**Background**

We supply components to builders of take-out robots, which lift moulded cups, caps and rings out of injection moulding machines. They ask for a three-jaw pneumatic centring gripper with adjustable fingers, delivered with a loose mounting plate. It should suit many mouldings, so that a change of product needs no new fingers. We expect to sell 2,000 kits a year.

**Goals**

- Grip round work of 65 to 110 mm from outside and 85 to 125 mm from inside, set by hand with one key.
- Take in 25 mm of the work's length.
- Move each finger about 4 mm.
- At 0.5 MPa, 30 mm above the jaws, give 82 N per finger opening and 74 N closing. Payload 0.57 kg, at a friction of 0.1 and a safety factor of 4.
- Withstand gripping at the fingertips at 0.6 MPa.
- Run 60 cycles a minute, two shifts a day.
- Leave no marks on mouldings at up to 80 °C.
- Cost at most €80 per kit to make.

**Constraints**

- Height to the fingertips at most 100 mm. Without fingers, it works within a 75 mm circle.
- Mass at most 400 g, without the plate.
- Dry filtered air, 0.1 to 0.6 MPa, through two M5 ports; -10 to +60 °C.
- Host: three M4 screws on a 44 mm circle, from the front or from behind; a 34 mm spigot up to 2 mm high; two 3 mm dowels 22 mm from the axis.
- Robot arms: M6 screws at 31, 47 and 66 mm from the gripper's axis in one central row, or 32 to 70 mm along in two rows 17 mm apart. The plate must also take our smaller gripper, with three M3 on a 29 mm circle.
- Customers' own fingers: two M4 screws 11 mm apart, with a 2 mm cross key midway.
- 4 mm round cylinder switches must sense both end positions.

The designer's answer:

**What the brief asks of each finger**

The payload sets the closing force: 3 × 74 N × 0.1 / 4 = 5.6 N, or 0.57 kg. The hardest case for a finger is at its tip at 0.6 MPa, where I allow 110 N from inside the work and 100 N from outside. Two shifts at 60 cycles a minute make over ten million cycles a year, so the fingers need fatigue strength as well as yield strength.

**1. One piston, three jaws, one wedge**

A central piston lifts a cam with three inclined T-slots, and each jaw hooks into one. The slot's floor pushes the jaw out and its lips pull it in, so one part centres the work both ways. Three bell-cranks would also do it, but they add three pivots and their play. Three small cylinders wouldn't centre without a separate link.

**2. A 32 mm bore inside a 44 mm bolt circle**

- At 0.5 MPa a 32 mm piston pushes with 804 mm² × 0.5 = 402 N. Less the 10 mm stem's area, it pulls with 363 N.
- A 25 mm bore pushes with only 245 N, which would leave each jaw about 60 N.
- A 40 mm bore has a radius of 20 mm. The host's 4.5 mm screw holes reach in to 19.75 mm, so it would cut into them.

**3. A 36° slope trades travel for force**

- A stroke of 5.7 mm × tan 36° gives 4.14 mm. The hooks' play of 0.12 mm across the slope takes 0.15 mm, which leaves 3.99 mm.
- With 25 N of seal drag and a friction of 0.1, each hook delivers (402 − 25) / 3 × 1.12 = 141 N opening. Tilting friction in the guides takes more. I estimate 100 N opening and 86 N closing, 30 mm above the jaws.
- A 45° slope would shorten the stroke but cut the force by about a quarter, below the 82 N asked.
- A 30° slope needs 7.2 mm of stroke, and so a taller body, for force that the brief needs only if friction runs high.

Closed, the hooks overlap by only 3 mm of height. Pulling at 0.6 MPa, each carries about 217 N on 10.4 mm² of lip, or 21 MPa. Case-hardened 16MnCr5, whose core yields at about 600 MPa, takes that, so cam and jaws are made of it. Their wear over two shifts is to be tested. The hooks are milled to size before hardening and not ground. Air holds them on one flank, and this saves grinding towards the cost aim.

**4. A short cylinder with a long enough guide**

The stem, not the bore, guides the piston. A boss hangs 5 mm into the cylinder and gives the stem 8 mm of guide, less the rod seal's groove. The piston is cupped over it, so the boss adds almost no height. The piston is 31.76 mm across, and only its seal touches the bore.

It stops on the cap when closed and on the partition when open. A bonded NdFeB ring magnet under it works switches in two slots beside the back jaw. The M5 ports are at the front, so hoses and switch leads stay apart. The gripper itself has no wiring.

**5. Three feet that cross over the centre**

The fingers slide 28 mm outward and 1.5 mm inward under two screws 11 mm apart. That needs a slot 44.5 mm long overall, so every foot must pass over the axis, and the three must lie at different heights.

- Fixed finger sets would avoid this, but every moulding would need its own.
- Jaws of three heights would mean three hardened parts. Instead the jaws are identical, and the fingers lie on none, one or two 5 mm spacers. This serves the cost aim.
- The feet are 4.5 mm thick and cross with 0.5 mm to spare, or 0.2 mm with the thinnest spacer sheet allowed.
- The posts shorten by 5 mm per level, so all sleeves end 90 mm above the mounting face. The highest screw head is at 63 mm, which leaves 27 mm for the work.

**6. Fingers that survive their own slot**

Beside the slot, 4.8 × 4.5 mm of steel remains, with a section modulus of 16.2 mm³. On the long finger the tip load gives 110 N × 42.3 mm / 16.2 = about 287 MPa before any notch effect. Mild steel would yield at 235 MPa. I use C45, hardened and tempered to 44 HRC.

The posts wear silicone tube, 7 mm inside and 10 mm outside. Its 22 mm bore perimeter stretches over a 27 mm post, so it grips without glue. It is soft and stands about 200 °C, against the mouldings' 80 °C.

**7. A plate for differing arms**

A 4 mm steel plate has curved slots for both grippers' bolt circles. Its tail has two long slots and three holes for M6. It lies under the body on three M4 screws.

**How each piece is made at 2,000 a year**

- Body: 6061-T6, sawn from an extrusion that carries the switch slots, then turned, milled, fine-bored and hard-anodised. A casting tool would be hard to repay, and pores could leak. Jaw slots are cut 0.04 mm oversize for the anodised skin.
- Cam: turned, milled, case-hardened, ground on its stem.
- Jaws: milled, case-hardened, ground on their guides.
- Piston, magnet holder, cap: turned 6061-T6, anodised.
- End plate: laser-cut stainless steel, drilled and countersunk.
- Fingers: one flat bar section, bent soft, slotted, hardened, nickel-plated and baked.
- Spacers and mounting plate: laser-cut mild steel, plated.
- Bought: nitrile seals, magnet, retaining ring, screws, serrated washers, tube.

**Assembly and service**

1. Grease the bore, guide, slots, slopes and seals. Fold the rod seal into its groove from the base.
2. Slide the jaws in and leave them 7 mm out.
3. Lower the cam. Its lips land on the T-heads and draw the jaws in.
4. Screw on the end plate.
5. Fit seals, magnet and holder to the piston, push it in from the base and bolt it to the stem at 5.1 N m, with thread locker.
6. Fit the cap and its retaining ring. Test for leaks, and for smooth running at 0.1 MPa.
7. Fit spacers, sleeved fingers, washers and screws. Centre the fingers on a round gauge and tighten to 1.4 N m with a 3 mm key.

The piston seal can be changed from the base. The rod seal needs the cam out too.

**Check against the brief**

- Outside grip 65 to 110 mm: met. The sleeves shut to 58.6 mm fully in and open to 125.6 mm fully out.
- Inside grip 85 to 125 mm: met, 74.8 to 141.8 mm.
- One key, 25 mm of work: met, with a 3 mm key and 27 mm.
- Travel about 4 mm: met, 3.99 mm.
- Force and payload: to be tested. At a friction of 0.14 I estimate 85 N opening and 73 N closing, just short of 74 N. If friction proves that high, the slope must go towards 30°, with a longer stroke and body.
- Tip grip at 0.6 MPa, two shifts: to be tested. With the notch, I estimate that the slot's end in a 3.8 mm bar would use 96 per cent of its fatigue limit, and a broken finger drops the work. The 4.5 mm bar uses 96 × (3.8 / 4.5)² = 68 per cent.
- 60 cycles a minute: met. Two strokes at 100 mm/s take 0.11 s of the 1 s per cycle.
- No marks at 80 °C: to be tested on real mouldings.
- Height and working circle: met, 90 mm of 100 and about 66 mm of 75 with the jaws open.
- Mass: about 360 g by estimate, 13 g of it for the thicker bar with its spacers and screws, to be weighed.
- Air and temperature: to be tested. At 0.1 MPa the weaker stroke has 73 N against 25 N of drag.
- Host, arm, smaller gripper and finger interfaces: met in nominal size (M4 on 44 mm, dowels at 22 mm, M6 at 31, 47 and 66 mm or in rows 17 mm apart, M3 on 29 mm, jaw screws 11 mm apart), but with no room to spare between a full 2 mm spigot and the retaining ring, or between the body and a 10 mm M6 head 31 mm from the axis. Both need a tolerance sum before release; if they clash, the ring must sit deeper, or the body be cut back at the head. The plate's joint to the gripper is to be tested, as the rim outside its M4 slots is only 1.75 mm wide.
- Switches: to be tested. I estimate 7.4 mT in the slots, where about 2.8 is needed. Each switch must also release within the 5.7 mm stroke.
- Cost: not costed, so €80 isn't shown; it needs quotes for 2,000 a year. Identical jaws, unground hooks, one finger bar and plain guides serve it.

Trade-offs, of which the first two stay open:

- There is no spring, and the wedge doesn't lock, so the grip goes when the air goes. The host's valve must keep its position in a power cut, and our instructions ask the host for a piloted check valve with a hand vent at each M5 port, to hold the work if the supply fails. How long the little air in the cylinder holds it, past the seals, is to be tested. Whether every host will have these valves must still be settled with the robot builders.
- If one finger stalls alone, the stem guide sees an estimated 15 to 25 MPa. What its anodised bore bears must be worked out; if less, it needs a bearing bush.
- Fully out, a finger's slotted foot alone lets the tip give 0.7 mm under 110 N, so the work should be met early in the stroke.
- The soft sleeves centre more coarsely than the jaws.
- The jaw slots are open to dust.

design.py (build123d, millimetres) builds the pieces and their assembly, and ends with product, the parts list, where each made piece names the folder of its shop programs. Its other words: bodies: what moves as one, the first standing still; joins: how the copies of a body hold; joints: a tree, each at 0 in the pose drawn; holds_by: the pair that keeps a setting, or hand, or load; flexible: thin and springy; stops: copies that meet at the end of a range; couples: gears, screws, belts and cables; order: each copy with the way it comes from, and how far; show: about six seconds of the product at work; beside: lies by the product; yearly: how many are made in a year; spec: the ratings, loads, sizes and flows of such a product; aside: pushed off its place meanwhile; drives: what moves each axis; tools: tool points with their payload.

FILE: design.py
"""Three-jaw pneumatic centring gripper, 32 bore, with adjustable fingers and a mounting plate. Drawn with the jaws closed."""

from math import cos, pi, radians, sin, tan

from build123d import *


# Stock sizes: thread (pitch, tap drill, clearance hole)
THREADS = {2: (0.4, 1.6, 2.4), 4: (0.7, 3.3, 4.5), 5: (0.8, 4.2, 5.5)}
DRILL_POINT = 140
EDGE = 0.3  # edge break and lead-in
SKIN = 0.04  # the body's guides, recess and dowel holes are cut so much over size: its anodised skin closes them by 0.025

# Body: Z is its axis, from the mounting face
BODY_D, BODY_H = 52, 41
RIM_CHAMFER_W, RIM_CHAMFER_H, BASE_CHAMFER = 2, 1.2, 0.5
JAW_ANGLES = (90, 330, 210)  # back, right, left
LAND_ANGLES = (30, 150, 270)  # midway between the jaws
BOLT_CIRCLE = 44
COUNTERBORE_W, COUNTERBORE_DEPTH = 8.4, 9.4
BASE_THREAD_DEPTH, BASE_DRILL_DEPTH = 6, 8.5  # three M4 under the jaws
PIN_D, PIN_DEPTH, PIN_SLOT_L = 3 + SKIN, 3, 5  # hole and slot for two ISO 2338 dowels, 3 H9
SWITCH_ANGLES, SWITCH_R, SWITCH_D, SWITCH_MOUTH = (58, 122), 23, 4.3, 3  # C-slots for 4 mm round cylinder switches
OPEN_PORT, CLOSE_PORT = (295, 8.5), (245, 24.4)  # M5 x 0.8 air ports: angle, height
SPOT_D, SPOT_DEPTH, PORT_SINK_D = 11, 0.8, 5.8
PORT_THREAD_DEPTH, PORT_DRILL_DEPTH = 5, 6.4
PASSAGE_D, RISER_D, RISER_R = 2, 2.5, 14.4  # drillings from the ports to the two chambers
PASSAGE_DEPTH, RISER_TOP = BODY_D / 2 - SPOT_DEPTH - RISER_R, CLOSE_PORT[1] + PASSAGE_D / 4

# Cylinder
BORE, CEILING_Z, POCKET_Z = 32, 23, 26  # the partition lies between the two heights
GUIDE_D, GUIDE_Z = 17, 18  # a boss hangs from the partition down to this height, and guides the stem over 8
RECESS_D, RECESS_DEPTH = 34, 2  # centring recess 34 H9
RING_GROOVE_D, RING_GROOVE_W, RING_T = 35.7, 1.6, 1.5  # DIN 472, for a 34 bore
CAP_BORE = 33.2  # stepped down, so that the cap's O-ring passes the ring's groove untouched and is squeezed on a lead-in
ROD_D, ROD_PLAY = 10, 0.06
BORE_LEAD, LEAD_ANGLE = 0.8, 20  # lead-in for the seals
MOUTH_Z = OPEN_PORT[1] + PASSAGE_D / 2 + EDGE  # the bore is relieved up to here, so that the port can't cut the piston seal on its way in
RING_GROOVE_TOP = RECESS_DEPTH + RING_GROOVE_W
CAP_BORE_Z = RING_GROOVE_TOP + (RECESS_D + SKIN - CAP_BORE) / 2 / tan(radians(LEAD_ANGLE))
STROKE = 5.7  # gives each jaw 4 and its hook's backlash

# Sliding NBR seals: inside, outside, width; and their grooves: floor diameter, width
PISTON_SEAL, PISTON_GROOVE = (24, BORE, 3), (24, 3.3)  # waisted two-way ring, with a grease groove between its two beads
ROD_SEAL, ROD_GROOVE = (ROD_D, 13.6, 2.3), (13.6, 2.7)  # U-cup, its lips toward the piston
SEAL_PRELOAD = 0.25  # free, each bead and lip stands so far beyond the face that it seals on
ROD_GROOVE_Z = GUIDE_Z + 1  # low in the boss, so that the long land lies next to the cam's head
# Static NBR O-rings: bore, cord; and their grooves
CAP_SEAL, CAP_GROOVE = (30, 1.5), (30.8, 2)
BOLT_SEAL, BOLT_GROOVE = (5, 1), (7.5, 0.8)

# Cap
CAP_T, CAP_PLAY, CAP_FLOAT = 4.1, 0.08, 0.2  # the air holds it on its ring, clear of the step
CAP_LAND, CAP_EDGE = 0.8, 0.2  # above its groove
CAP_BOSS_D, CAP_BOSS_H, CAP_DISH_D, CAP_DISH_DEPTH = 15, 0.4, 10, 3.7  # closed stop, and room for the bolt's head
CAP_Z = RECESS_DEPTH + RING_T
CAP_GROOVE_TOP = CAP_T - CAP_LAND
STEP_Z = CAP_Z + CAP_T + CAP_FLOAT

# Magnet holder, magnet and piston
MAGNET_OD, MAGNET_ID, MAGNET_T = 31, 24, 2.5
MAGNET_PLAY, MAGNET_ROOM = 0.3, 0.2  # the bolt clamps through the spigot, and never the magnet
HOLDER_D, HOLDER_FLANGE, HOLDER_PLAY = 31.4, 1, 0.1
SPIGOT_D, SPIGOT_H = 21, MAGNET_T + MAGNET_ROOM
PISTON_PLAY, PISTON_T = 0.24, 5.2  # the stem carries the piston, and only its seal touches the bore
PISTON_BOSS_D, PISTON_BOSS_H = 22, 0.4  # open stop
CUP_D, CUP_ROOM, STEM_SEAT_DEPTH = GUIDE_D + 1, 0.2, 1.4  # the piston's cup goes over the guide boss
BOLT_L, BOLT_HEAD_H, STEM_THREAD_DEPTH, STEM_DRILL_DEPTH = 10, 3.5, 9, 11  # DIN 6912 M5
HOLDER_H = HOLDER_FLANGE + MAGNET_T + MAGNET_ROOM / 2
HOLDER_Z = CAP_Z + CAP_T + CAP_BOSS_H
MAGNET_Z = HOLDER_Z + HOLDER_FLANGE
PISTON_Z = MAGNET_Z + SPIGOT_H
CUP_Z = GUIDE_Z - STROKE - CUP_ROOM
STEM_Z = CUP_Z - STEM_SEAT_DEPTH

# End plate
COVER_D = 28.6
COVER_T, COVER_PLAY, COVER_NOTCH_R = 1.5, 0.5, 0.5  # sunk flush, and notched for the jaws
COVER_SCREW_R, COVER_SCREW_L, COVER_SINK_D = 11, 5, 4.4  # ISO 7046 M2, in countersinks to ISO 15065
COVER_THREAD_DEPTH, COVER_DRILL_DEPTH = 4.6, 6
COVER_Z = BODY_H - COVER_T

# Jaws and their T-slots
JAW_INNER, JAW_OUTER, JAW_TOP, JAW_SOLE = 8, 28, 44, 30.5
NECK_W, FOOT_W, FOOT_H = 8, 14, 6
GUIDE_PLAY, FOOT_PLAY = 0.03, 0.2  # the neck is 8 h9
JAW_SCREW_PITCH = 11
JAW_THREAD_DEPTH, JAW_DRILL_DEPTH = 8, 9.3  # two M4
CROSS_GROOVE = 2  # 2 H9, wide and deep
JAW_MID, JAW_L = (JAW_INNER + JAW_OUTER) / 2, JAW_OUTER - JAW_INNER
JAW_SCREWS = (JAW_MID - JAW_SCREW_PITCH / 2, JAW_MID + JAW_SCREW_PITCH / 2)
SLOT_W, SLOT_FOOT_W, SLOT_FOOT_H = NECK_W + SKIN, FOOT_W + FOOT_PLAY, FOOT_H + GUIDE_PLAY + SKIN

# Wedge hook: the cam's three inclined T-slots hold the T-heads of the jaws
WEDGE_ANGLE, WEDGE_R = 36, 3.5  # from Z; where a slot's floor meets the cam's top
CAM_D, CAM_H, CAM_ROOT_R, CAM_CORNER_R = 24, 7, 3.3, 2
CAM_ARM_W = SLOT_FOOT_W - 0.3  # the pocket clocks the cam closer than the hooks' side play
CAM_LEAD = 1.2  # chamfer under the rim: it leads the head into its pocket, and blunts the lips where they pick up the jaws
ARM_ANGLES = (0, 120, 240)
RELIEF_D, RELIEF_W = 9.4, 0.8  # grinding relief at the stem's root; it stays above the guide's land
TRACK_W, TRACK_H, TRACK_MOUTH, LIP_T = 8.4, 2.6, 5, 2.7
HOOK_PLAY = 0.06  # on each slope: the hooks are milled to size and run as hardened, and the air holds them on one flank
HOOK_W, HOOK_WEB, HOOK_ROOM, NOSE_R, NOSE_TOP, NOSE_LEAD = 7.8, 4.4, 0.3, 2.5, 38.5, 0.5
POCKET_D, POCKET_CORNER_R, POCKET_LAND_R, HEADROOM = 25.2, 3.2, 3.5, 0.3
CAM_TOP = COVER_Z - HEADROOM - STROKE
WEDGE_RATIO = tan(radians(WEDGE_ANGLE))
JAW_TRAVEL = STROKE * WEDGE_RATIO

# Fingers: their feet cross at three levels, and their tips end at one height
# They are hardened and tempered to 44 HRC, and baked after plating, so that they may grip up to their tips at 0.6 MPa.
FINGER_W, FINGER_T, FINGER_BEND_R, FINGER_CORNER_R = 9, 4.5, 3.5, 2
POST_OUTER, TAIL_R, TIP_Z = 37.1, 19.5, 90
FINGER_SLOT_W, FINGER_TRAVEL = 4.2, 28
FINGER_INWARD = 1.5  # the slot runs on under the outer screw's head, so that the sleeves can shut to 58.6
SPACER_L, SPACER_W, SPACER_T, SPACER_CORNER_R = 19.5, 8.5, 5, 2.5  # from sheet that gauges 4.7 or more, so that the feet cross clear
SLEEVE_W, SLEEVE_T, SLEEVE_LIP, SLEEVE_WRAP, SLEEVE_FOOT = 11.7, 8.1, 1.5, 55, 3.3
SLEEVE_TUBE, SLEEVE_STRETCH = (7, 10), 0.5  # the tube's free bore and outside; its bore is drawn so much under the post's size
WASHER_OD, WASHER_ID, WASHER_T = 7, 4.3, 0.5  # safety washers, drawn flat as tightened
FINGER_SCREW_D, FINGER_SCREW_LENGTHS = 4, (12, 16, 20)  # by level; they reach 7, 6 and 5 into the jaws
POST_R = POST_OUTER - FINGER_T / 2
BEND_X, BEND_Z = POST_R - FINGER_T / 2 - FINGER_BEND_R, FINGER_T + FINGER_BEND_R
FINGER_SLOT_PLAY = (FINGER_SLOT_W - FINGER_SCREW_D) / 2
FINGER_SLOT_ENDS = (JAW_SCREWS[0] - FINGER_TRAVEL + FINGER_SLOT_PLAY, JAW_SCREWS[1] + FINGER_INWARD - FINGER_SLOT_PLAY)

# Mounting plate: the outer arcs take M4 on the 44 bolt circle, the inner M3 on the 29 circle of the 20 bore; the tail takes M6
PLATE_T, PLATE_D, PLATE_HOLE_D = 4, 52, 12
PLATE_ARCS = ((BOLT_CIRCLE, THREADS[4][2], 0, 146), (29, 3.4, 90, 156))  # circle, width, middle, sweep
TAIL_L, TAIL_W, TAIL_CORNER_R, TAIL_BLEND_R = 75.5, 28, 4, 10
TAIL_HOLE_D, TAIL_HOLES, TAIL_SLOT_ENDS, TAIL_SLOT_PITCH = 6.4, (31, 47, 66), (31.5, 70), 17
PLATE_AT, PLATE_HEADING = (-73, 25), 72

ON_BASE = (Align.CENTER, Align.CENTER, Align.MIN)
FROM_TOP = (Align.CENTER, Align.CENTER, Align.MAX)


def polar(r, angle, z=0):
    return (r * cos(radians(angle)), r * sin(radians(angle)), z)


def point_length(d):
    """The length of a drill's point."""
    return d / 2 / tan(radians(DRILL_POINT / 2))


def level_z(level):
    """The underside of the finger that lies on so many spacers."""
    return JAW_TOP + level * SPACER_T


def post_height(level):
    return TIP_Z - SLEEVE_LIP - level_z(level)


def wedge_plane(x, z):
    """The floor of a wedge track: X runs down the slope, Z points out of the floor."""
    return Plane(Pos(x, 0, z) * Rot(0, 90 - WEDGE_ANGLE, 0))


def port_plane(angle, z):
    """The spot face of an air port, Z outward."""
    return Plane(polar(BODY_D / 2 - SPOT_DEPTH, angle, z), x_dir=polar(1, angle + 90), z_dir=polar(1, angle))


def turned(points):
    """A solid of revolution about Z through (radius, z) points."""
    with BuildPart() as solid:
        with BuildSketch(Plane.XZ):
            Polygon(*points, align=None)
        revolve(axis=Axis.Z)
    return solid.part


def tapped_hole(d, thread_depth, drill_depth):
    """What a blind tapped hole takes away, from z = 0 down."""
    core = THREADS[d][1] / 2
    return turned([(0, 0), (d / 2, 0), (d / 2, -thread_depth), (core, -thread_depth), (core, -drill_depth), (0, -drill_depth - point_length(2 * core))])


def drilled_hole(d, depth):
    return turned([(0, 0), (d / 2, 0), (d / 2, -depth), (0, -depth - point_length(d))])


def three_arms(d, width, root_r, corner_r=0):
    """The plan of the cam's head and of its pocket; the first arm lies along X."""
    with BuildSketch() as plan:
        with PolarLocations(0, 3):
            Rectangle(d, width, align=(Align.MIN, Align.CENTER))
        Circle(d / 2, mode=Mode.INTERSECT)
        fillet([v for v in plan.vertices() if Vector(v).length < width / 1.5], root_r)
        if corner_r:
            fillet([v for v in plan.vertices() if abs(Vector(v).length - d / 2) < 0.01 and not (abs(v.Y) < 0.01 and v.X > 0)], corner_r)
    return plan.sketch


def make_body():
    r, lead = BODY_D / 2, BORE_LEAD * tan(radians(LEAD_ANGLE))
    rod_r, seal_r, seal_top = ROD_D / 2, ROD_GROOVE[0] / 2, ROD_GROOVE_Z + ROD_GROOVE[1]
    seat_r, bolt_r, recess_r = (COVER_D + COVER_PLAY) / 2, THREADS[4][2] / 2, (RECESS_D + SKIN) / 2
    pocket = three_arms(POCKET_D, SLOT_FOOT_W, POCKET_LAND_R, POCKET_CORNER_R)
    with BuildPart() as body:
        add(turned([
            (recess_r + EDGE, 0), (r - BASE_CHAMFER, 0), (r, BASE_CHAMFER), (r, BODY_H - RIM_CHAMFER_H), (r - RIM_CHAMFER_W, BODY_H),
            (seat_r, BODY_H), (seat_r, COVER_Z), (rod_r, COVER_Z),
            (rod_r, seal_top), (seal_r, seal_top), (seal_r, ROD_GROOVE_Z), (rod_r, ROD_GROOVE_Z), (rod_r, GUIDE_Z + EDGE), (rod_r + EDGE, GUIDE_Z),
            (GUIDE_D / 2, GUIDE_Z), (GUIDE_D / 2, CEILING_Z), (BORE / 2, CEILING_Z), (BORE / 2, MOUTH_Z + BORE_LEAD), (BORE / 2 + lead, MOUTH_Z), (BORE / 2 + lead, STEP_Z),
            (CAP_BORE / 2, STEP_Z), (CAP_BORE / 2, CAP_BORE_Z), (recess_r, RING_GROOVE_TOP),
            (RING_GROOVE_D / 2, RING_GROOVE_TOP), (RING_GROOVE_D / 2, RECESS_DEPTH), (recess_r, RECESS_DEPTH), (recess_r, EDGE),
        ]))
        # Cam pocket, with lead-ins for the head and the stem
        with BuildSketch(Plane.XY.offset(POCKET_Z)):
            add(pocket, rotation=JAW_ANGLES[0])
        extrude(amount=BODY_H, mode=Mode.SUBTRACT)
        chamfer(body.faces().filter_by(Plane.XY).sort_by(Axis.Z)[-2].inner_wires()[0].edges(), EDGE)
        with Locations((0, 0, POCKET_Z)):
            Cone(rod_r, rod_r + EDGE, EDGE, align=FROM_TOP, mode=Mode.SUBTRACT)
        # T-slots; the chamfer under each lip clears the root of the jaw's neck
        for angle in JAW_ANGLES:
            with BuildSketch(Plane(polar(JAW_INNER, angle, JAW_SOLE), x_dir=polar(1, angle + 90), z_dir=polar(1, angle))):
                Rectangle(SLOT_FOOT_W, SLOT_FOOT_H, align=(Align.CENTER, Align.MIN))
                Rectangle(SLOT_W, BODY_H, align=(Align.CENTER, Align.MIN))
                with Locations((0, SLOT_FOOT_H)):
                    Trapezoid(SLOT_W + 2 * EDGE, EDGE, 45, align=(Align.CENTER, Align.MIN))
            extrude(amount=r, mode=Mode.SUBTRACT)
        # Through holes, whose counterbores open through the rim
        with BuildSketch(Plane.XY.offset(BODY_H)):
            with PolarLocations(BOLT_CIRCLE / 2 + COUNTERBORE_W / 2, 3, LAND_ANGLES[0]):
                SlotCenterToCenter(COUNTERBORE_W, COUNTERBORE_W)
        extrude(amount=-COUNTERBORE_DEPTH, mode=Mode.SUBTRACT)
        with PolarLocations(BOLT_CIRCLE / 2, 3, LAND_ANGLES[0]):
            Cylinder(bolt_r, BODY_H, align=ON_BASE, mode=Mode.SUBTRACT)
            with Locations((0, 0, BODY_H - COUNTERBORE_DEPTH)):
                Cone(bolt_r, bolt_r + EDGE, EDGE, align=FROM_TOP, mode=Mode.SUBTRACT)
        cover_hole = tapped_hole(2, COVER_THREAD_DEPTH, COVER_DRILL_DEPTH)
        with Locations(*[polar(COVER_SCREW_R, angle, COVER_Z) for angle in LAND_ANGLES]):
            add(cover_hole, mode=Mode.SUBTRACT)
        # Mounting face
        base_hole = tapped_hole(4, BASE_THREAD_DEPTH, BASE_DRILL_DEPTH)
        with Locations(*[Location(polar(BOLT_CIRCLE / 2, angle), (180, 0, 0)) for angle in JAW_ANGLES]):
            add(base_hole, mode=Mode.SUBTRACT)
        with BuildSketch():
            with Locations((BOLT_CIRCLE / 2, 0)):
                Circle(PIN_D / 2)
            with Locations((-BOLT_CIRCLE / 2, 0)):
                SlotOverall(PIN_SLOT_L, PIN_D)
        extrude(amount=PIN_DEPTH, mode=Mode.SUBTRACT)
        # Switch slots
        with BuildSketch():
            with Locations(*[Location(polar(SWITCH_R, angle), angle) for angle in SWITCH_ANGLES]):
                Circle(SWITCH_D / 2)
                Rectangle(SWITCH_D, SWITCH_MOUTH, align=(Align.MIN, Align.CENTER))
        extrude(amount=BODY_H, mode=Mode.SUBTRACT)
        # Air ports: the lower opens under the piston, the upper through a riser in the ceiling
        port, passage = tapped_hole(5, PORT_THREAD_DEPTH, PORT_DRILL_DEPTH), drilled_hole(PASSAGE_D, PASSAGE_DEPTH)
        with Locations(port_plane(*OPEN_PORT), port_plane(*CLOSE_PORT)):
            Cylinder(SPOT_D / 2, SPOT_D, align=ON_BASE, mode=Mode.SUBTRACT)
            Cone(0, PORT_SINK_D / 2, PORT_SINK_D / 2, align=FROM_TOP, mode=Mode.SUBTRACT)
            add(port, mode=Mode.SUBTRACT)
            add(passage, mode=Mode.SUBTRACT)
        riser = drilled_hole(RISER_D, RISER_TOP - CEILING_Z)
        with Locations(Location(polar(RISER_R, CLOSE_PORT[0], CEILING_Z), (180, 0, 0))):
            add(riser, mode=Mode.SUBTRACT)
    return body.part


def make_jaw():
    """Origin: the middle of the top face. X points outward."""
    sole, nose_x, nose_top = JAW_SOLE - JAW_TOP, NOSE_R - JAW_MID, NOSE_TOP - JAW_TOP
    slope = wedge_plane(WEDGE_R - JAW_MID, CAM_TOP - JAW_TOP)
    groove_from, groove_to = TRACK_H - HOOK_PLAY, TRACK_H + LIP_T + HOOK_ROOM
    with BuildPart() as jaw:
        with BuildSketch(Plane.XZ):
            Polygon((nose_x, sole), (JAW_L / 2, sole), (JAW_L / 2, 0), (-JAW_L / 2, 0), (-JAW_L / 2, nose_top), (nose_x, nose_top), align=None)
        extrude(amount=(NECK_W - GUIDE_PLAY) / 2, both=True)
        chamfer(jaw.edges().filter_by(Axis.Z).group_by(Axis.X)[0], NOSE_LEAD)
        chamfer(jaw.edges().filter_by(Axis.Z).group_by(Axis.X)[-1], EDGE)
        chamfer(jaw.faces().sort_by(Axis.Z)[-1].edges(), EDGE)
        split(bisect_by=slope.offset(HOOK_PLAY), keep=Keep.TOP)
        with BuildPart() as foot:
            with Locations((JAW_L / 2, 0, sole)):
                Box(JAW_L, FOOT_W, FOOT_H, align=(Align.MAX, Align.CENTER, Align.MIN))
            chamfer(foot.edges().filter_by(Axis.Z).group_by(Axis.X)[-1], EDGE)
            split(bisect_by=slope.offset(groove_to), keep=Keep.TOP)
        # The T-head is narrower than the ground neck; two inclined grooves leave its web
        with BuildSketch(slope):
            with GridLocations(0, HOOK_W + NECK_W, 1, 2):
                Rectangle(2 * JAW_L, NECK_W)
        extrude(amount=groove_to, mode=Mode.SUBTRACT)
        with BuildSketch(slope.offset(groove_from)):
            with GridLocations(0, HOOK_WEB + NECK_W, 1, 2):
                Rectangle(2 * JAW_L, NECK_W)
        extrude(amount=groove_to - groove_from, mode=Mode.SUBTRACT)
        Box(CROSS_GROOVE, FOOT_W, CROSS_GROOVE, align=FROM_TOP, mode=Mode.SUBTRACT)
        hole = tapped_hole(4, JAW_THREAD_DEPTH, JAW_DRILL_DEPTH)
        with GridLocations(JAW_SCREW_PITCH, 0, 2, 1):
            add(hole, mode=Mode.SUBTRACT)
    return jaw.part


def cam_cone():
    """Where the cam's chamfer, parallel to its tracks, meets the top (radius) and the rim (z)."""
    top_r = WEDGE_R + (TRACK_H + LIP_T) / cos(radians(WEDGE_ANGLE))
    return top_r, -(CAM_D / 2 - top_r) / WEDGE_RATIO


def make_cam():
    """Origin: the middle of the top face. The first track looks along X."""
    stem_r, stem_end, lead = (ROD_D - ROD_PLAY) / 2, STEM_Z - CAM_TOP, BORE_LEAD * tan(radians(LEAD_ANGLE))
    top_r, rim_z = cam_cone()
    plan = three_arms(CAM_D, CAM_ARM_W, CAM_ROOT_R, CAM_CORNER_R)
    with BuildPart() as cam:
        add(turned([
            (0, 0), (0, stem_end), (stem_r - lead, stem_end), (stem_r, stem_end + BORE_LEAD), (stem_r, -CAM_H - RELIEF_W),
            (RELIEF_D / 2, -CAM_H - RELIEF_W), (RELIEF_D / 2, -CAM_H), (CAM_D / 2 - CAM_LEAD, -CAM_H), (CAM_D / 2, CAM_LEAD - CAM_H), (CAM_D / 2, rim_z), (top_r, 0),
        ]))
        with BuildSketch():
            add(plan)
        extrude(amount=stem_end, mode=Mode.INTERSECT)
        with Locations(*[Rot(0, 0, angle) * wedge_plane(WEDGE_R, 0).location for angle in ARM_ANGLES]):
            Box(2 * CAM_D, TRACK_W, TRACK_H, align=ON_BASE, mode=Mode.SUBTRACT)
            Box(2 * CAM_D, TRACK_MOUTH, CAM_H, align=ON_BASE, mode=Mode.SUBTRACT)
        hole = tapped_hole(5, STEM_THREAD_DEPTH, STEM_DRILL_DEPTH)
        with Locations(Location((0, 0, stem_end), (180, 0, 0))):
            add(hole, mode=Mode.SUBTRACT)
    return cam.part


def make_piston():
    """Origin: the middle of the face over the magnet."""
    r, root_r, land = (BORE - PISTON_PLAY) / 2, PISTON_GROOVE[0] / 2, (PISTON_T - PISTON_GROOVE[1]) / 2
    spigot_r, hole_r = (SPIGOT_D - HOLDER_PLAY) / 2, THREADS[5][2] / 2
    top, floor, seat = PISTON_T + PISTON_BOSS_H, CUP_Z - PISTON_Z, STEM_Z - PISTON_Z
    with BuildPart() as piston:
        add(turned([
            (hole_r, -SPIGOT_H), (spigot_r - EDGE, -SPIGOT_H), (spigot_r, EDGE - SPIGOT_H), (spigot_r, 0),
            (r - EDGE, 0), (r, EDGE), (r, land), (root_r, land), (root_r, PISTON_T - land), (r, PISTON_T - land), (r, PISTON_T - EDGE), (r - EDGE, PISTON_T),
            (PISTON_BOSS_D / 2 + PISTON_BOSS_H, PISTON_T), (PISTON_BOSS_D / 2, top), (CUP_D / 2 + EDGE, top), (CUP_D / 2, top - EDGE), (CUP_D / 2, floor),
            (ROD_D / 2 + EDGE, floor), (ROD_D / 2, floor - EDGE), (ROD_D / 2, seat),
            (BOLT_GROOVE[0] / 2, seat), (BOLT_GROOVE[0] / 2, seat - BOLT_GROOVE[1]), (hole_r, seat - BOLT_GROOVE[1]),
        ]))
    return piston.part


def make_magnet_holder():
    r, hub_r, hole_r = HOLDER_D / 2, (MAGNET_ID - MAGNET_PLAY) / 2, THREADS[5][2] / 2
    with BuildPart() as holder:
        add(turned([
            (hole_r, 0), (r - EDGE, 0), (r, EDGE), (r, HOLDER_FLANGE), (hub_r, HOLDER_FLANGE), (hub_r, HOLDER_H - EDGE), (hub_r - EDGE, HOLDER_H),
            (SPIGOT_D / 2 + EDGE, HOLDER_H), (SPIGOT_D / 2, HOLDER_H - EDGE), (SPIGOT_D / 2, HOLDER_FLANGE), (hole_r, HOLDER_FLANGE),
        ]))
    return holder.part


def make_cap():
    r, root_r, groove_z = (CAP_BORE - CAP_PLAY) / 2, CAP_GROOVE[0] / 2, CAP_GROOVE_TOP - CAP_GROOVE[1]
    top = CAP_T + CAP_BOSS_H
    with BuildPart() as cap:
        add(turned([
            (0, 0), (r, 0), (r, groove_z), (root_r, groove_z), (root_r, CAP_GROOVE_TOP), (r, CAP_GROOVE_TOP), (r, CAP_T - CAP_EDGE), (r - CAP_EDGE, CAP_T),
            (CAP_BOSS_D / 2 + CAP_BOSS_H, CAP_T), (CAP_BOSS_D / 2, top), (CAP_DISH_D / 2, top), (CAP_DISH_D / 2, top - CAP_DISH_DEPTH), (0, top - CAP_DISH_DEPTH),
        ]))
    return cap.part


def end_plate_outline():
    with BuildSketch() as outline:
        Circle(COVER_D / 2)
        with PolarLocations(JAW_INNER - COVER_PLAY, 3, JAW_ANGLES[0]):
            RectangleRounded(JAW_L, NECK_W + 2 * COVER_PLAY, COVER_NOTCH_R, align=(Align.MIN, Align.CENTER), mode=Mode.SUBTRACT)
    return outline.sketch


def make_end_plate():
    with BuildPart() as plate:
        extrude(end_plate_outline(), amount=COVER_T)
        with Locations(*[polar(COVER_SCREW_R, angle, COVER_T) for angle in LAND_ANGLES]):
            CounterSinkHole(THREADS[2][2] / 2, COVER_SINK_D / 2, counter_sink_angle=90)
    return plate.part


def make_finger(level):
    """Origin: on the underside, where it crosses the gripper's axis. X points outward."""
    height, inner, outer = post_height(level), POST_R - FINGER_T / 2, POST_R + FINGER_T / 2
    with BuildPart() as finger:
        with BuildSketch(Plane.XZ) as side:
            Polygon((-TAIL_R, 0), (outer, 0), (outer, height), (inner, height), (inner, FINGER_T), (-TAIL_R, FINGER_T), align=None)
            fillet(side.vertices().sort_by_distance((outer, 0))[0], FINGER_BEND_R + FINGER_T)
            fillet(side.vertices().sort_by_distance((inner, FINGER_T))[0], FINGER_BEND_R)
        extrude(amount=FINGER_W / 2, both=True)
        tail = finger.edges().filter_by(Axis.Z).group_by(Axis.X)[0]
        tip = finger.edges().filter_by(Axis.X).group_by(Axis.Z)[-1]
        fillet(tail + tip, FINGER_CORNER_R)
        with BuildSketch():
            with Locations((sum(FINGER_SLOT_ENDS) / 2, 0)):
                SlotCenterToCenter(FINGER_SLOT_ENDS[1] - FINGER_SLOT_ENDS[0], FINGER_SLOT_W)
        extrude(amount=FINGER_T, mode=Mode.SUBTRACT)
    return finger.part


def make_long_finger():
    return make_finger(0)


def make_middle_finger():
    return make_finger(1)


def make_short_finger():
    return make_finger(2)


def make_spacer():
    with BuildPart() as spacer:
        with BuildSketch():
            RectangleRounded(SPACER_L, SPACER_W, SPACER_CORNER_R)
            with GridLocations(JAW_SCREW_PITCH, 0, 2, 1):
                Circle(THREADS[4][2] / 2, mode=Mode.SUBTRACT)
        extrude(amount=SPACER_T)
    return spacer.part


def make_mounting_plate():
    with BuildPart() as plate:
        with BuildSketch() as plan:
            Circle(PLATE_D / 2)
            Rectangle(TAIL_L, TAIL_W, align=(Align.MIN, Align.CENTER))
            fillet(plan.vertices().filter_by_position(Axis.X, 0, PLATE_D / 2), TAIL_BLEND_R)
            fillet(plan.vertices().group_by(Axis.X)[-1], TAIL_CORNER_R)
            Circle(PLATE_HOLE_D / 2, mode=Mode.SUBTRACT)
            for circle, width, middle, sweep_angle in PLATE_ARCS:
                with BuildLine(mode=Mode.PRIVATE) as arc:
                    CenterArc((0, 0), circle / 2, middle - sweep_angle / 2, sweep_angle)
                with PolarLocations(0, 2):
                    SlotArc(arc.edge(), width, mode=Mode.SUBTRACT)
            with Locations(*[(x, 0) for x in TAIL_HOLES]):
                Circle(TAIL_HOLE_D / 2, mode=Mode.SUBTRACT)
            with Locations((sum(TAIL_SLOT_ENDS) / 2, 0)), GridLocations(0, TAIL_SLOT_PITCH, 1, 2):
                SlotCenterToCenter(TAIL_SLOT_ENDS[1] - TAIL_SLOT_ENDS[0], TAIL_HOLE_D, mode=Mode.SUBTRACT)
        extrude(amount=PLATE_T)
    return plate.part


# Bought parts


def make_cap_screw(d, length, head_h):
    """ISO 4762, or DIN 6912 with its low head."""
    head_d, key = {4: (7, 3), 5: (8.5, 4)}[d]
    with BuildPart() as screw:
        Cylinder(head_d / 2, head_h, align=ON_BASE)
        fillet(screw.edges().sort_by(Axis.Z)[-1], d / 10)
        Cylinder(d / 2, length, align=FROM_TOP)
        chamfer(screw.edges().sort_by(Axis.Z)[0], d / 10)
        with BuildSketch(Plane.XY.offset(head_h)):
            RegularPolygon(key / 2, 6, major_radius=False)
        extrude(amount=-0.55 * d, mode=Mode.SUBTRACT)
    return screw.part


def make_end_plate_screw():
    """ISO 7046 M2, with a cross recess."""
    head_r, sink_r, recess_w, recess_t, recess_depth = 1.9, COVER_SINK_D / 2, 2, 0.5, 1
    with BuildPart() as screw:
        add(turned([(0, 0), (0, -COVER_SCREW_L), (1, -COVER_SCREW_L), (1, 1 - sink_r), (head_r, head_r - sink_r), (head_r, 0)]))
        for plane in (Plane.XZ, Plane.YZ):
            with BuildSketch(plane):
                Polygon((-recess_w / 2, 0), (0, -recess_depth), (recess_w / 2, 0), align=None)
            extrude(amount=recess_t / 2, both=True, mode=Mode.SUBTRACT)
    return screw.part


def along_post(section, top, wrap):
    """A section, led down a finger's post from the height top, and wrap degrees on into its bend."""
    with BuildPart() as solid:
        with BuildSketch(Plane.XY.offset(BEND_Z)) as start:
            with Locations((POST_R, 0)):
                add(section)
        extrude(amount=top - BEND_Z)
        revolve(start.sketch, Axis((BEND_X, 0, BEND_Z), (0, 1, 0)), wrap)
    return solid.part


def sleeve_sections():
    with BuildSketch() as outside:
        SlotOverall(SLEEVE_W, SLEEVE_T, rotation=90)
    with BuildSketch() as inside:
        Rectangle(FINGER_T - SLEEVE_STRETCH, FINGER_W - SLEEVE_STRETCH)
    return outside.sketch, inside.sketch


def make_sleeve(level):
    """Stock silicone tube, cut from the coil, as it lies stretched over the post and pushed round the bend. Origin: that of its finger."""
    top = TIP_Z - level_z(level)
    outside, inside = sleeve_sections()
    skin, room = along_post(outside, top, SLEEVE_WRAP), along_post(inside, top, 90)
    with BuildPart() as sleeve:
        add(skin)
        add(room, mode=Mode.SUBTRACT)
        split(bisect_by=Plane.XY.offset(SLEEVE_FOOT), keep=Keep.TOP)
    return sleeve.part


def make_long_sleeve():
    return make_sleeve(0)


def make_middle_sleeve():
    return make_sleeve(1)


def make_short_sleeve():
    return make_sleeve(2)


def make_ring(outside, inside, thickness):
    with BuildPart() as ring:
        Cylinder(outside / 2, thickness, align=ON_BASE)
        Hole(inside / 2)
    return ring.part


def make_o_ring(bore, cord):
    with BuildPart() as ring:
        Torus((bore + cord) / 2, cord / 2)
    return ring.part


def make_piston_seal():
    """Free, about its middle plane."""
    waist, bead, hollow = 1.6, 0.5, 0.4
    inner, outer, half = PISTON_SEAL[0] / 2 - SEAL_PRELOAD, PISTON_SEAL[1] / 2 + SEAL_PRELOAD, PISTON_SEAL[2] / 2
    side = [(inner, bead), (inner + half - bead, half), ((inner + outer) / 2, waist / 2), (outer - half + bead, half), (outer, bead)]
    with BuildPart() as seal:
        add(turned([*side, (outer - hollow, 0), *[(r, -z) for r, z in reversed(side)]]))
    return seal.part


def make_rod_seal():
    """Free, from its lips at z = 0 up to its heel."""
    lip, heel_play, hollow = 0.6, 0.1, 1.2
    inner, outer, height = ROD_SEAL[0] / 2, ROD_SEAL[1] / 2, ROD_SEAL[2]
    with BuildPart() as seal:
        add(turned([
            (inner + heel_play, height), (inner + heel_play, hollow), (inner - SEAL_PRELOAD, lip / 2), (inner - SEAL_PRELOAD + lip, 0), ((inner + outer) / 2, hollow),
            (outer + SEAL_PRELOAD - lip, 0), (outer + SEAL_PRELOAD, lip / 2), (outer - heel_play, hollow), (outer - heel_play, height),
        ]))
    return seal.part


def make_retaining_ring():
    """DIN 472, as it sits in its groove."""
    back, ends, lug, lug_angle, eye, gap = 3.3, 1.7, 5.4, 31, 2.5, 9
    r = RING_GROOVE_D / 2
    with BuildPart() as ring:
        with BuildSketch():
            Circle(r)
            with Locations(((back - ends) / 2, 0)):
                Circle(r - (back + ends) / 2, mode=Mode.SUBTRACT)
            with Locations(*[polar(RECESS_D / 2 - lug / 2, side * lug_angle) for side in (1, -1)]):
                Circle(lug / 2)
                Circle(eye / 2, mode=Mode.SUBTRACT)
            Rectangle(2 * r, gap, align=(Align.MIN, Align.CENTER), mode=Mode.SUBTRACT)
        extrude(amount=RING_T)
    return ring.part


def on_jaw(k, x, z):
    """A place on jaw k: 0 back, 1 right, 2 left. Its finger lies on k spacers."""
    return Rot(0, 0, JAW_ANGLES[k]) * Pos(x, 0, z)


if __name__ == "__main__":
    jaw, spacer, cover_screw = make_jaw(), make_spacer(), make_end_plate_screw()
    washer = make_ring(WASHER_OD, WASHER_ID, WASHER_T)
    screws = [make_cap_screw(FINGER_SCREW_D, length, FINGER_SCREW_D) for length in FINGER_SCREW_LENGTHS]
    seat = [level_z(k) + FINGER_T for k in range(3)]
    assembly = Compound(children=[
        Pos(0, 0, 0) * make_body(),  # Body-1
        Pos(0, 0, ROD_GROOVE_Z + ROD_GROOVE[1] - ROD_SEAL[2]) * make_rod_seal(),  # Rod seal-1
        Pos(0, 0, COVER_Z) * make_end_plate(),  # End plate-1
        *[Pos(polar(COVER_SCREW_R, angle, BODY_H)) * cover_screw for angle in LAND_ANGLES],  # End plate screw
        Pos(0, 0, CAP_Z) * make_cap(),  # Cap-1
        Pos(0, 0, CAP_Z + CAP_GROOVE_TOP - CAP_GROOVE[1] / 2) * make_o_ring(*CAP_SEAL),  # Cap seal-1
        Pos(0, 0, RECESS_DEPTH) * make_retaining_ring(),  # Retaining ring-1
        on_jaw(0, 0, CAM_TOP) * make_cam(),  # Cam-1
        Pos(0, 0, PISTON_Z) * make_piston(),  # Piston-1
        Pos(0, 0, PISTON_Z + PISTON_T / 2) * make_piston_seal(),  # Piston seal-1
        Pos(0, 0, STEM_Z - BOLT_GROOVE[1] / 2) * make_o_ring(*BOLT_SEAL),  # Bolt seal-1
        Pos(0, 0, MAGNET_Z) * make_ring(MAGNET_OD, MAGNET_ID, MAGNET_T),  # Magnet-1
        Pos(0, 0, HOLDER_Z) * make_magnet_holder(),  # Magnet holder-1
        Location((0, 0, HOLDER_Z), (180, 0, 0)) * make_cap_screw(5, BOLT_L, BOLT_HEAD_H),  # Piston bolt-1
        *[on_jaw(k, JAW_MID, JAW_TOP) * jaw for k in range(3)],  # Jaw
        *[on_jaw(k, JAW_MID, level_z(n)) * spacer for k in range(3) for n in range(k)],  # Spacer
        on_jaw(0, 0, level_z(0)) * make_long_finger(),  # Long finger-1
        on_jaw(1, 0, level_z(1)) * make_middle_finger(),  # Middle finger-1
        on_jaw(2, 0, level_z(2)) * make_short_finger(),  # Short finger-1
        on_jaw(0, 0, level_z(0)) * make_long_sleeve(),  # Long sleeve-1
        on_jaw(1, 0, level_z(1)) * make_middle_sleeve(),  # Middle sleeve-1
        on_jaw(2, 0, level_z(2)) * make_short_sleeve(),  # Short sleeve-1
        *[on_jaw(k, x, seat[k]) * washer for k in range(3) for x in JAW_SCREWS],  # Lock washer
        *[on_jaw(0, x, seat[0] + WASHER_T) * screws[0] for x in JAW_SCREWS],  # Back finger screw
        *[on_jaw(1, x, seat[1] + WASHER_T) * screws[1] for x in JAW_SCREWS],  # Right finger screw
        *[on_jaw(2, x, seat[2] + WASHER_T) * screws[2] for x in JAW_SCREWS],  # Left finger screw
        Pos(PLATE_AT) * Rot(0, 0, PLATE_HEADING) * make_mounting_plate(),  # Mounting plate-1
    ])

SIDES, SIZES = ("back", "right", "left"), ("Long", "Middle", "Short")
SPACERS = ([], ["Spacer-1"], ["Spacer-2", "Spacer-3"])
FINGERS, SLEEVES = [f"{size} finger-1" for size in SIZES], [f"{size} sleeve-1" for size in SIZES]
SCREWS = [[f"{side.title()} finger screw-{n}" for n in (1, 2)] for side in SIDES]
WASHERS = [[f"Lock washer-{2 * k + n}" for n in (1, 2)] for k in range(3)]
COVER_SCREWS = [f"End plate screw-{n}" for n in (1, 2, 3)]
OUTWARD = [polar(1, angle) for angle in JAW_ANGLES]
UP, DOWN = [0, 0, 1], [0, 0, -1]
SEATS = ("Jaw-1", "Spacer-1", "Spacer-3")  # what each finger is clamped onto
SPREAD = 7  # how far out the jaws wait for the cam; its lips pick them up anywhere from 6.2 to 8
THRUST, PEAK_THRUST = (round(mpa * pi * BORE ** 2 / 4) for mpa in (0.5, 0.6))
GRIP_Z = JAW_TOP + 30  # the rating point
GRIPS = ((GRIP_Z, 110, 125), (TIP_Z - SLEEVE_LIP, 100, 110))  # height, and newtons on a finger from outside and inside at 0.6 MPa: there, and at the tip


def o_ring(size):
    return {"bought": f"ORING {size[0]}x{size[1]}", "material": "rubber NBR", "finish": "black rubber"}


def sliding_seal(kind, size):
    return {"bought": f"pneumatic {kind} {size[0]} x {size[1]} x {size[2]}", "material": "rubber NBR", "finish": "black rubber"}


def sleeve_tube(level):
    length = round(TIP_Z - level_z(level) - SLEEVE_FOOT)
    return {"bought": f"silicone tube {SLEEVE_TUBE[0]} x {SLEEVE_TUBE[1]}, 55 Shore A, cut to {length}", "material": "silicone", "finish": "#c8400f rubber"}


def set_fingers(travel):
    return {f"{side} finger": travel for side in SIDES}


product = {
    "name": "Three-jaw pneumatic gripper, 32 bore, with adjustable fingers",
    "yearly": 2000,
    "pieces": {
        "Body": {"folder": "body", "material": "aluminium 6061-T6", "finish": "aluminium"},
        "Jaw": {"folder": "jaw", "material": "case-hardening steel 16MnCr5", "finish": "#545456 steel"},
        "Cam": {"folder": "cam", "material": "case-hardening steel 16MnCr5", "finish": "blackened steel"},
        "Piston": {"folder": "piston", "material": "aluminium 6061-T6", "finish": "aluminium"},
        "Magnet holder": {"folder": "magnet_holder", "material": "aluminium 6061-T6", "finish": "aluminium"},
        "Cap": {"folder": "cap", "material": "aluminium 6061-T6", "finish": "aluminium"},
        "End plate": {"folder": "end_plate", "material": "stainless steel 304", "finish": "stainless steel"},
        "Spacer": {"folder": "spacer", "material": "mild steel S235", "finish": "nickel"},
        **{f"{size} finger": {"folder": f"{size.lower()}_finger", "material": "steel C45", "finish": "nickel"} for size in SIZES},
        "Mounting plate": {"folder": "mounting_plate", "material": "mild steel S235", "finish": "#b0a378 zinc"},
        **{f"{size} sleeve": sleeve_tube(level) for level, size in enumerate(SIZES)},
        "Piston seal": sliding_seal("two-way piston seal", PISTON_SEAL),
        "Rod seal": sliding_seal("U-cup rod lip seal", ROD_SEAL),
        "Cap seal": o_ring(CAP_SEAL),
        "Bolt seal": o_ring(BOLT_SEAL),
        "Magnet": {"bought": f"bonded NdFeB ring magnet {MAGNET_OD} x {MAGNET_ID} x {MAGNET_T}, 0.6 T, magnetised axially", "finish": "black plastic", "grams": 4.5},
        "Retaining ring": {"bought": f"internal retaining ring DIN 472 {RECESS_D} x {RING_T}", "material": "spring steel", "finish": "blackened steel", "flexible": True},
        "Piston bolt": {"bought": f"low-head socket screw DIN 6912 M5 x {BOLT_L}, 8.8", "material": "bolt steel 23MnB4", "finish": "blackened steel",
                        "threads": [{"male": True, "d": 5, "pitch": THREADS[5][0], "from": [0, 0, 0], "to": [0, 0, -BOLT_L]}]},
        "End plate screw": {"bought": f"countersunk cross-head screw ISO 7046 M2 x {COVER_SCREW_L}", "material": "stainless steel 304", "finish": "stainless steel",
                            "threads": [{"male": True, "d": 2, "pitch": THREADS[2][0], "from": [0, 0, -COVER_T], "to": [0, 0, -COVER_SCREW_L]}]},
        "Lock washer": {"bought": f"serrated safety washer S4, {WASHER_ID} x {WASHER_OD} x {WASHER_T}", "material": "spring steel", "finish": "blackened steel"},
        **{f"{side.title()} finger screw": {"bought": f"ISO4762 M4x{FINGER_SCREW_LENGTHS[k]}", "finish": "stainless steel"} for k, side in enumerate(SIDES)},
    },
    "bodies": {
        "frame": ["Body-1"],
        "piston": ["Cam-1", "Piston-1", "Piston seal-1", "Bolt seal-1", "Magnet-1", "Magnet holder-1", "Piston bolt-1"],
        **{f"{side} jaw": [f"Jaw-{k + 1}", *SPACERS[k], *WASHERS[k], *SCREWS[k]] for k, side in enumerate(SIDES)},
        **{f"{side} finger": [FINGERS[k], SLEEVES[k]] for k, side in enumerate(SIDES)},
    },
    # The piston bolt (5.1 N m) and the end plate's screws (0.2 N m) also have thread locker, for which there is no join
    "joins": [[sleeve, finger, "press"] for sleeve, finger in zip(SLEEVES, FINGERS)],
    "joints": [
        {"name": "piston", "type": "slide", "on": "frame", "moves": "piston", "at": [0, 0, (GUIDE_Z + POCKET_Z) / 2], "axis": UP, "range": [0, STROKE]},
        *[{"name": f"{side} jaw", "type": "slide", "on": "frame", "moves": f"{side} jaw", "at": polar(JAW_MID, JAW_ANGLES[k], JAW_SOLE + FOOT_H / 2),
           "axis": OUTWARD[k], "range": [0, JAW_TRAVEL]} for k, side in enumerate(SIDES)],
        # A finger slides only while its two screws are slack; at 1.4 N m they clamp it under their lock washers. The screws have no joints
        *[{"name": f"{side} finger", "type": "slide", "on": f"{side} jaw", "moves": f"{side} finger", "at": polar(JAW_MID, JAW_ANGLES[k], level_z(k) + FINGER_T / 2),
           "axis": OUTWARD[k], "range": [-FINGER_INWARD, FINGER_TRAVEL], "holds_by": [FINGERS[k], SEATS[k]]} for k, side in enumerate(SIDES)],
    ],
    "stops": [
        {"joint": "piston", "at": 0, "between": ["Magnet holder-1", "Cap-1"]},
        {"joint": "piston", "at": STROKE, "between": ["Piston-1", "Body-1"]},
        *[{"joint": f"{side} finger", "at": at, "between": [FINGERS[k], screw]} for k, side in enumerate(SIDES) for at, screw in zip((FINGER_TRAVEL, -FINGER_INWARD), SCREWS[k])],
    ],
    "couples": [{"follows": f"{side} jaw", "drive": "piston", "ratio": WEDGE_RATIO, "between": [f"Jaw-{k + 1}", "Cam-1"]} for k, side in enumerate(SIDES)],
    # Supply: filtered, dried air, 0.1 to 0.6 MPa, from a 5/2 valve on the host robot, through a piloted check valve with a hand vent at each of the two M5 ports. There is no wiring.
    # The piston pushes with 402 N at 0.5 MPa, and 483 N at 0.6 MPa; it pulls with nine tenths of that.
    # Less 25 N of seal drag and a friction of 0.1 in wedge and guides, 0.5 MPa gives each jaw 100 N outward and 86 N inward, 30 above its top; it is rated at 82 and 74.
    # The throttles on the host set the speed. There is no spring and no lock: the grip goes when the air goes.
    "drives": [{"joint": "piston", "by": ["Body-1", "Piston-1"], "rated": THRUST, "peak": PEAK_THRUST, "speed": 100}],
    "tools": [{"on": SLEEVES[0], "at": polar(POST_R - SLEEVE_T / 2, JAW_ANGLES[0], GRIP_Z), "payload_kg": 0.57}],
    # Bore, guide, stem, all four seals, jaw slots and slopes get lithium grease NLGI 2 as they go in; the gripper needs no oil mist.
    "order": [
        {"put": ["Body-1"]},
        {"put": ["Rod seal-1"], "from": DOWN, "travel": 25},
        *[{"put": [f"Jaw-{k + 1}"], "from": OUTWARD[k], "travel": 26} for k in range(3)],
        # The jaws are left spread, and only the cam is moved. Its stem enters the guide and its arms the pocket, which clocks it;
        # then its lips land on the backs of the three T-heads and draw the jaws home, as in a closing stroke.
        {"put": ["Cam-1"], "from": UP, "travel": 30, "aside": {f"Jaw-{k + 1}": polar(SPREAD, JAW_ANGLES[k]) for k in range(3)}},
        {"put": ["End plate-1"], "from": UP, "travel": 10},
        {"put": COVER_SCREWS, "from": UP, "travel": 12},
        {"group": "piston", "steps": [
            {"put": ["Piston-1"]},
            {"put": ["Piston seal-1"], "from": UP, "travel": 8},
            {"put": ["Bolt seal-1"], "from": UP, "travel": 8},
            {"put": ["Magnet-1"], "from": DOWN, "travel": 8},
            {"put": ["Magnet holder-1"], "from": DOWN, "travel": 10},
        ]},
        {"put": ["@piston"], "from": DOWN, "travel": 22},
        {"put": ["Piston bolt-1"], "from": DOWN, "travel": 26},
        {"group": "cap", "steps": [{"put": ["Cap-1"]}, {"put": ["Cap seal-1"], "from": UP, "travel": 8}]},
        {"put": ["@cap"], "from": DOWN, "travel": 12},
        {"put": ["Retaining ring-1"], "from": DOWN, "travel": 8},
        *[step for k in range(3) for step in (
            *[{"put": [spacer], "from": UP, "travel": 10} for spacer in SPACERS[k]],
            {"group": f"{SIDES[k]} finger", "steps": [{"put": [FINGERS[k]]}, {"put": [SLEEVES[k]], "from": UP, "travel": 45}]},
            {"put": [f"@{SIDES[k]} finger"], "from": UP, "travel": 50},
            {"put": WASHERS[k], "from": UP, "travel": 45},
            {"put": SCREWS[k], "from": UP, "travel": 55},
        )],
        {"put": ["Mounting plate-1"], "from": UP, "travel": 10},
    ],
    # In use the plate lies under the body, on three M4 screws of the host's; it is supplied loose
    "beside": ["Mounting plate-1"],
    "show": [
        {"move": {"piston": STROKE}, "seconds": 0.6},
        {"move": {"piston": 0}, "seconds": 0.6},
        {"move": {"piston": STROKE}, "seconds": 0.6},
        {"move": set_fingers(20), "seconds": 1.2},
        {"move": {"piston": 0}, "seconds": 0.6},
        {"move": {"piston": STROKE}, "seconds": 0.6},
        {"move": set_fingers(0), "seconds": 1.2},
        {"move": {"piston": 0}, "seconds": 0.6},
    ],
    "spec": {
        "grams": 360,
        "mates": [["Body-1", "M5"], ["Body-1", f"PCD {BOLT_CIRCLE}"], ["Jaw-1", "M4"]],
        # The jaws work together, so each is listed with a third of the piston's thrust
        "work": [{"drive": "piston", "by": "fluid", "out": f"{side} jaw", "travel": 4, "newtons": 82, "rated": THRUST / 3} for side in SIDES],
        "loads": [
            {"in": "Body-1", "bar": 6},
            *[{"on": finger, "newtons": newtons, "way": polar(way, angle), "at": polar(POST_R, angle, z)}
              for finger, angle in zip(FINGERS, JAW_ANGLES) for z, outside, inside in GRIPS for newtons, way in ((outside, 1), (inside, -1))],
        ],
        "flows": [
            {"of": "air", "bar": 6, "in": polar(BODY_D / 2 - 2, *OPEN_PORT), "out": polar(RISER_R - 2, OPEN_PORT[0] + 180, HOLDER_Z - CAP_BOSS_H / 2)},
            {"of": "air", "bar": 6, "in": polar(BODY_D / 2 - 2, *CLOSE_PORT), "out": polar(RISER_R - 2, CLOSE_PORT[0] + 180, CEILING_Z - STROKE / 2)},
        ],
    },
}
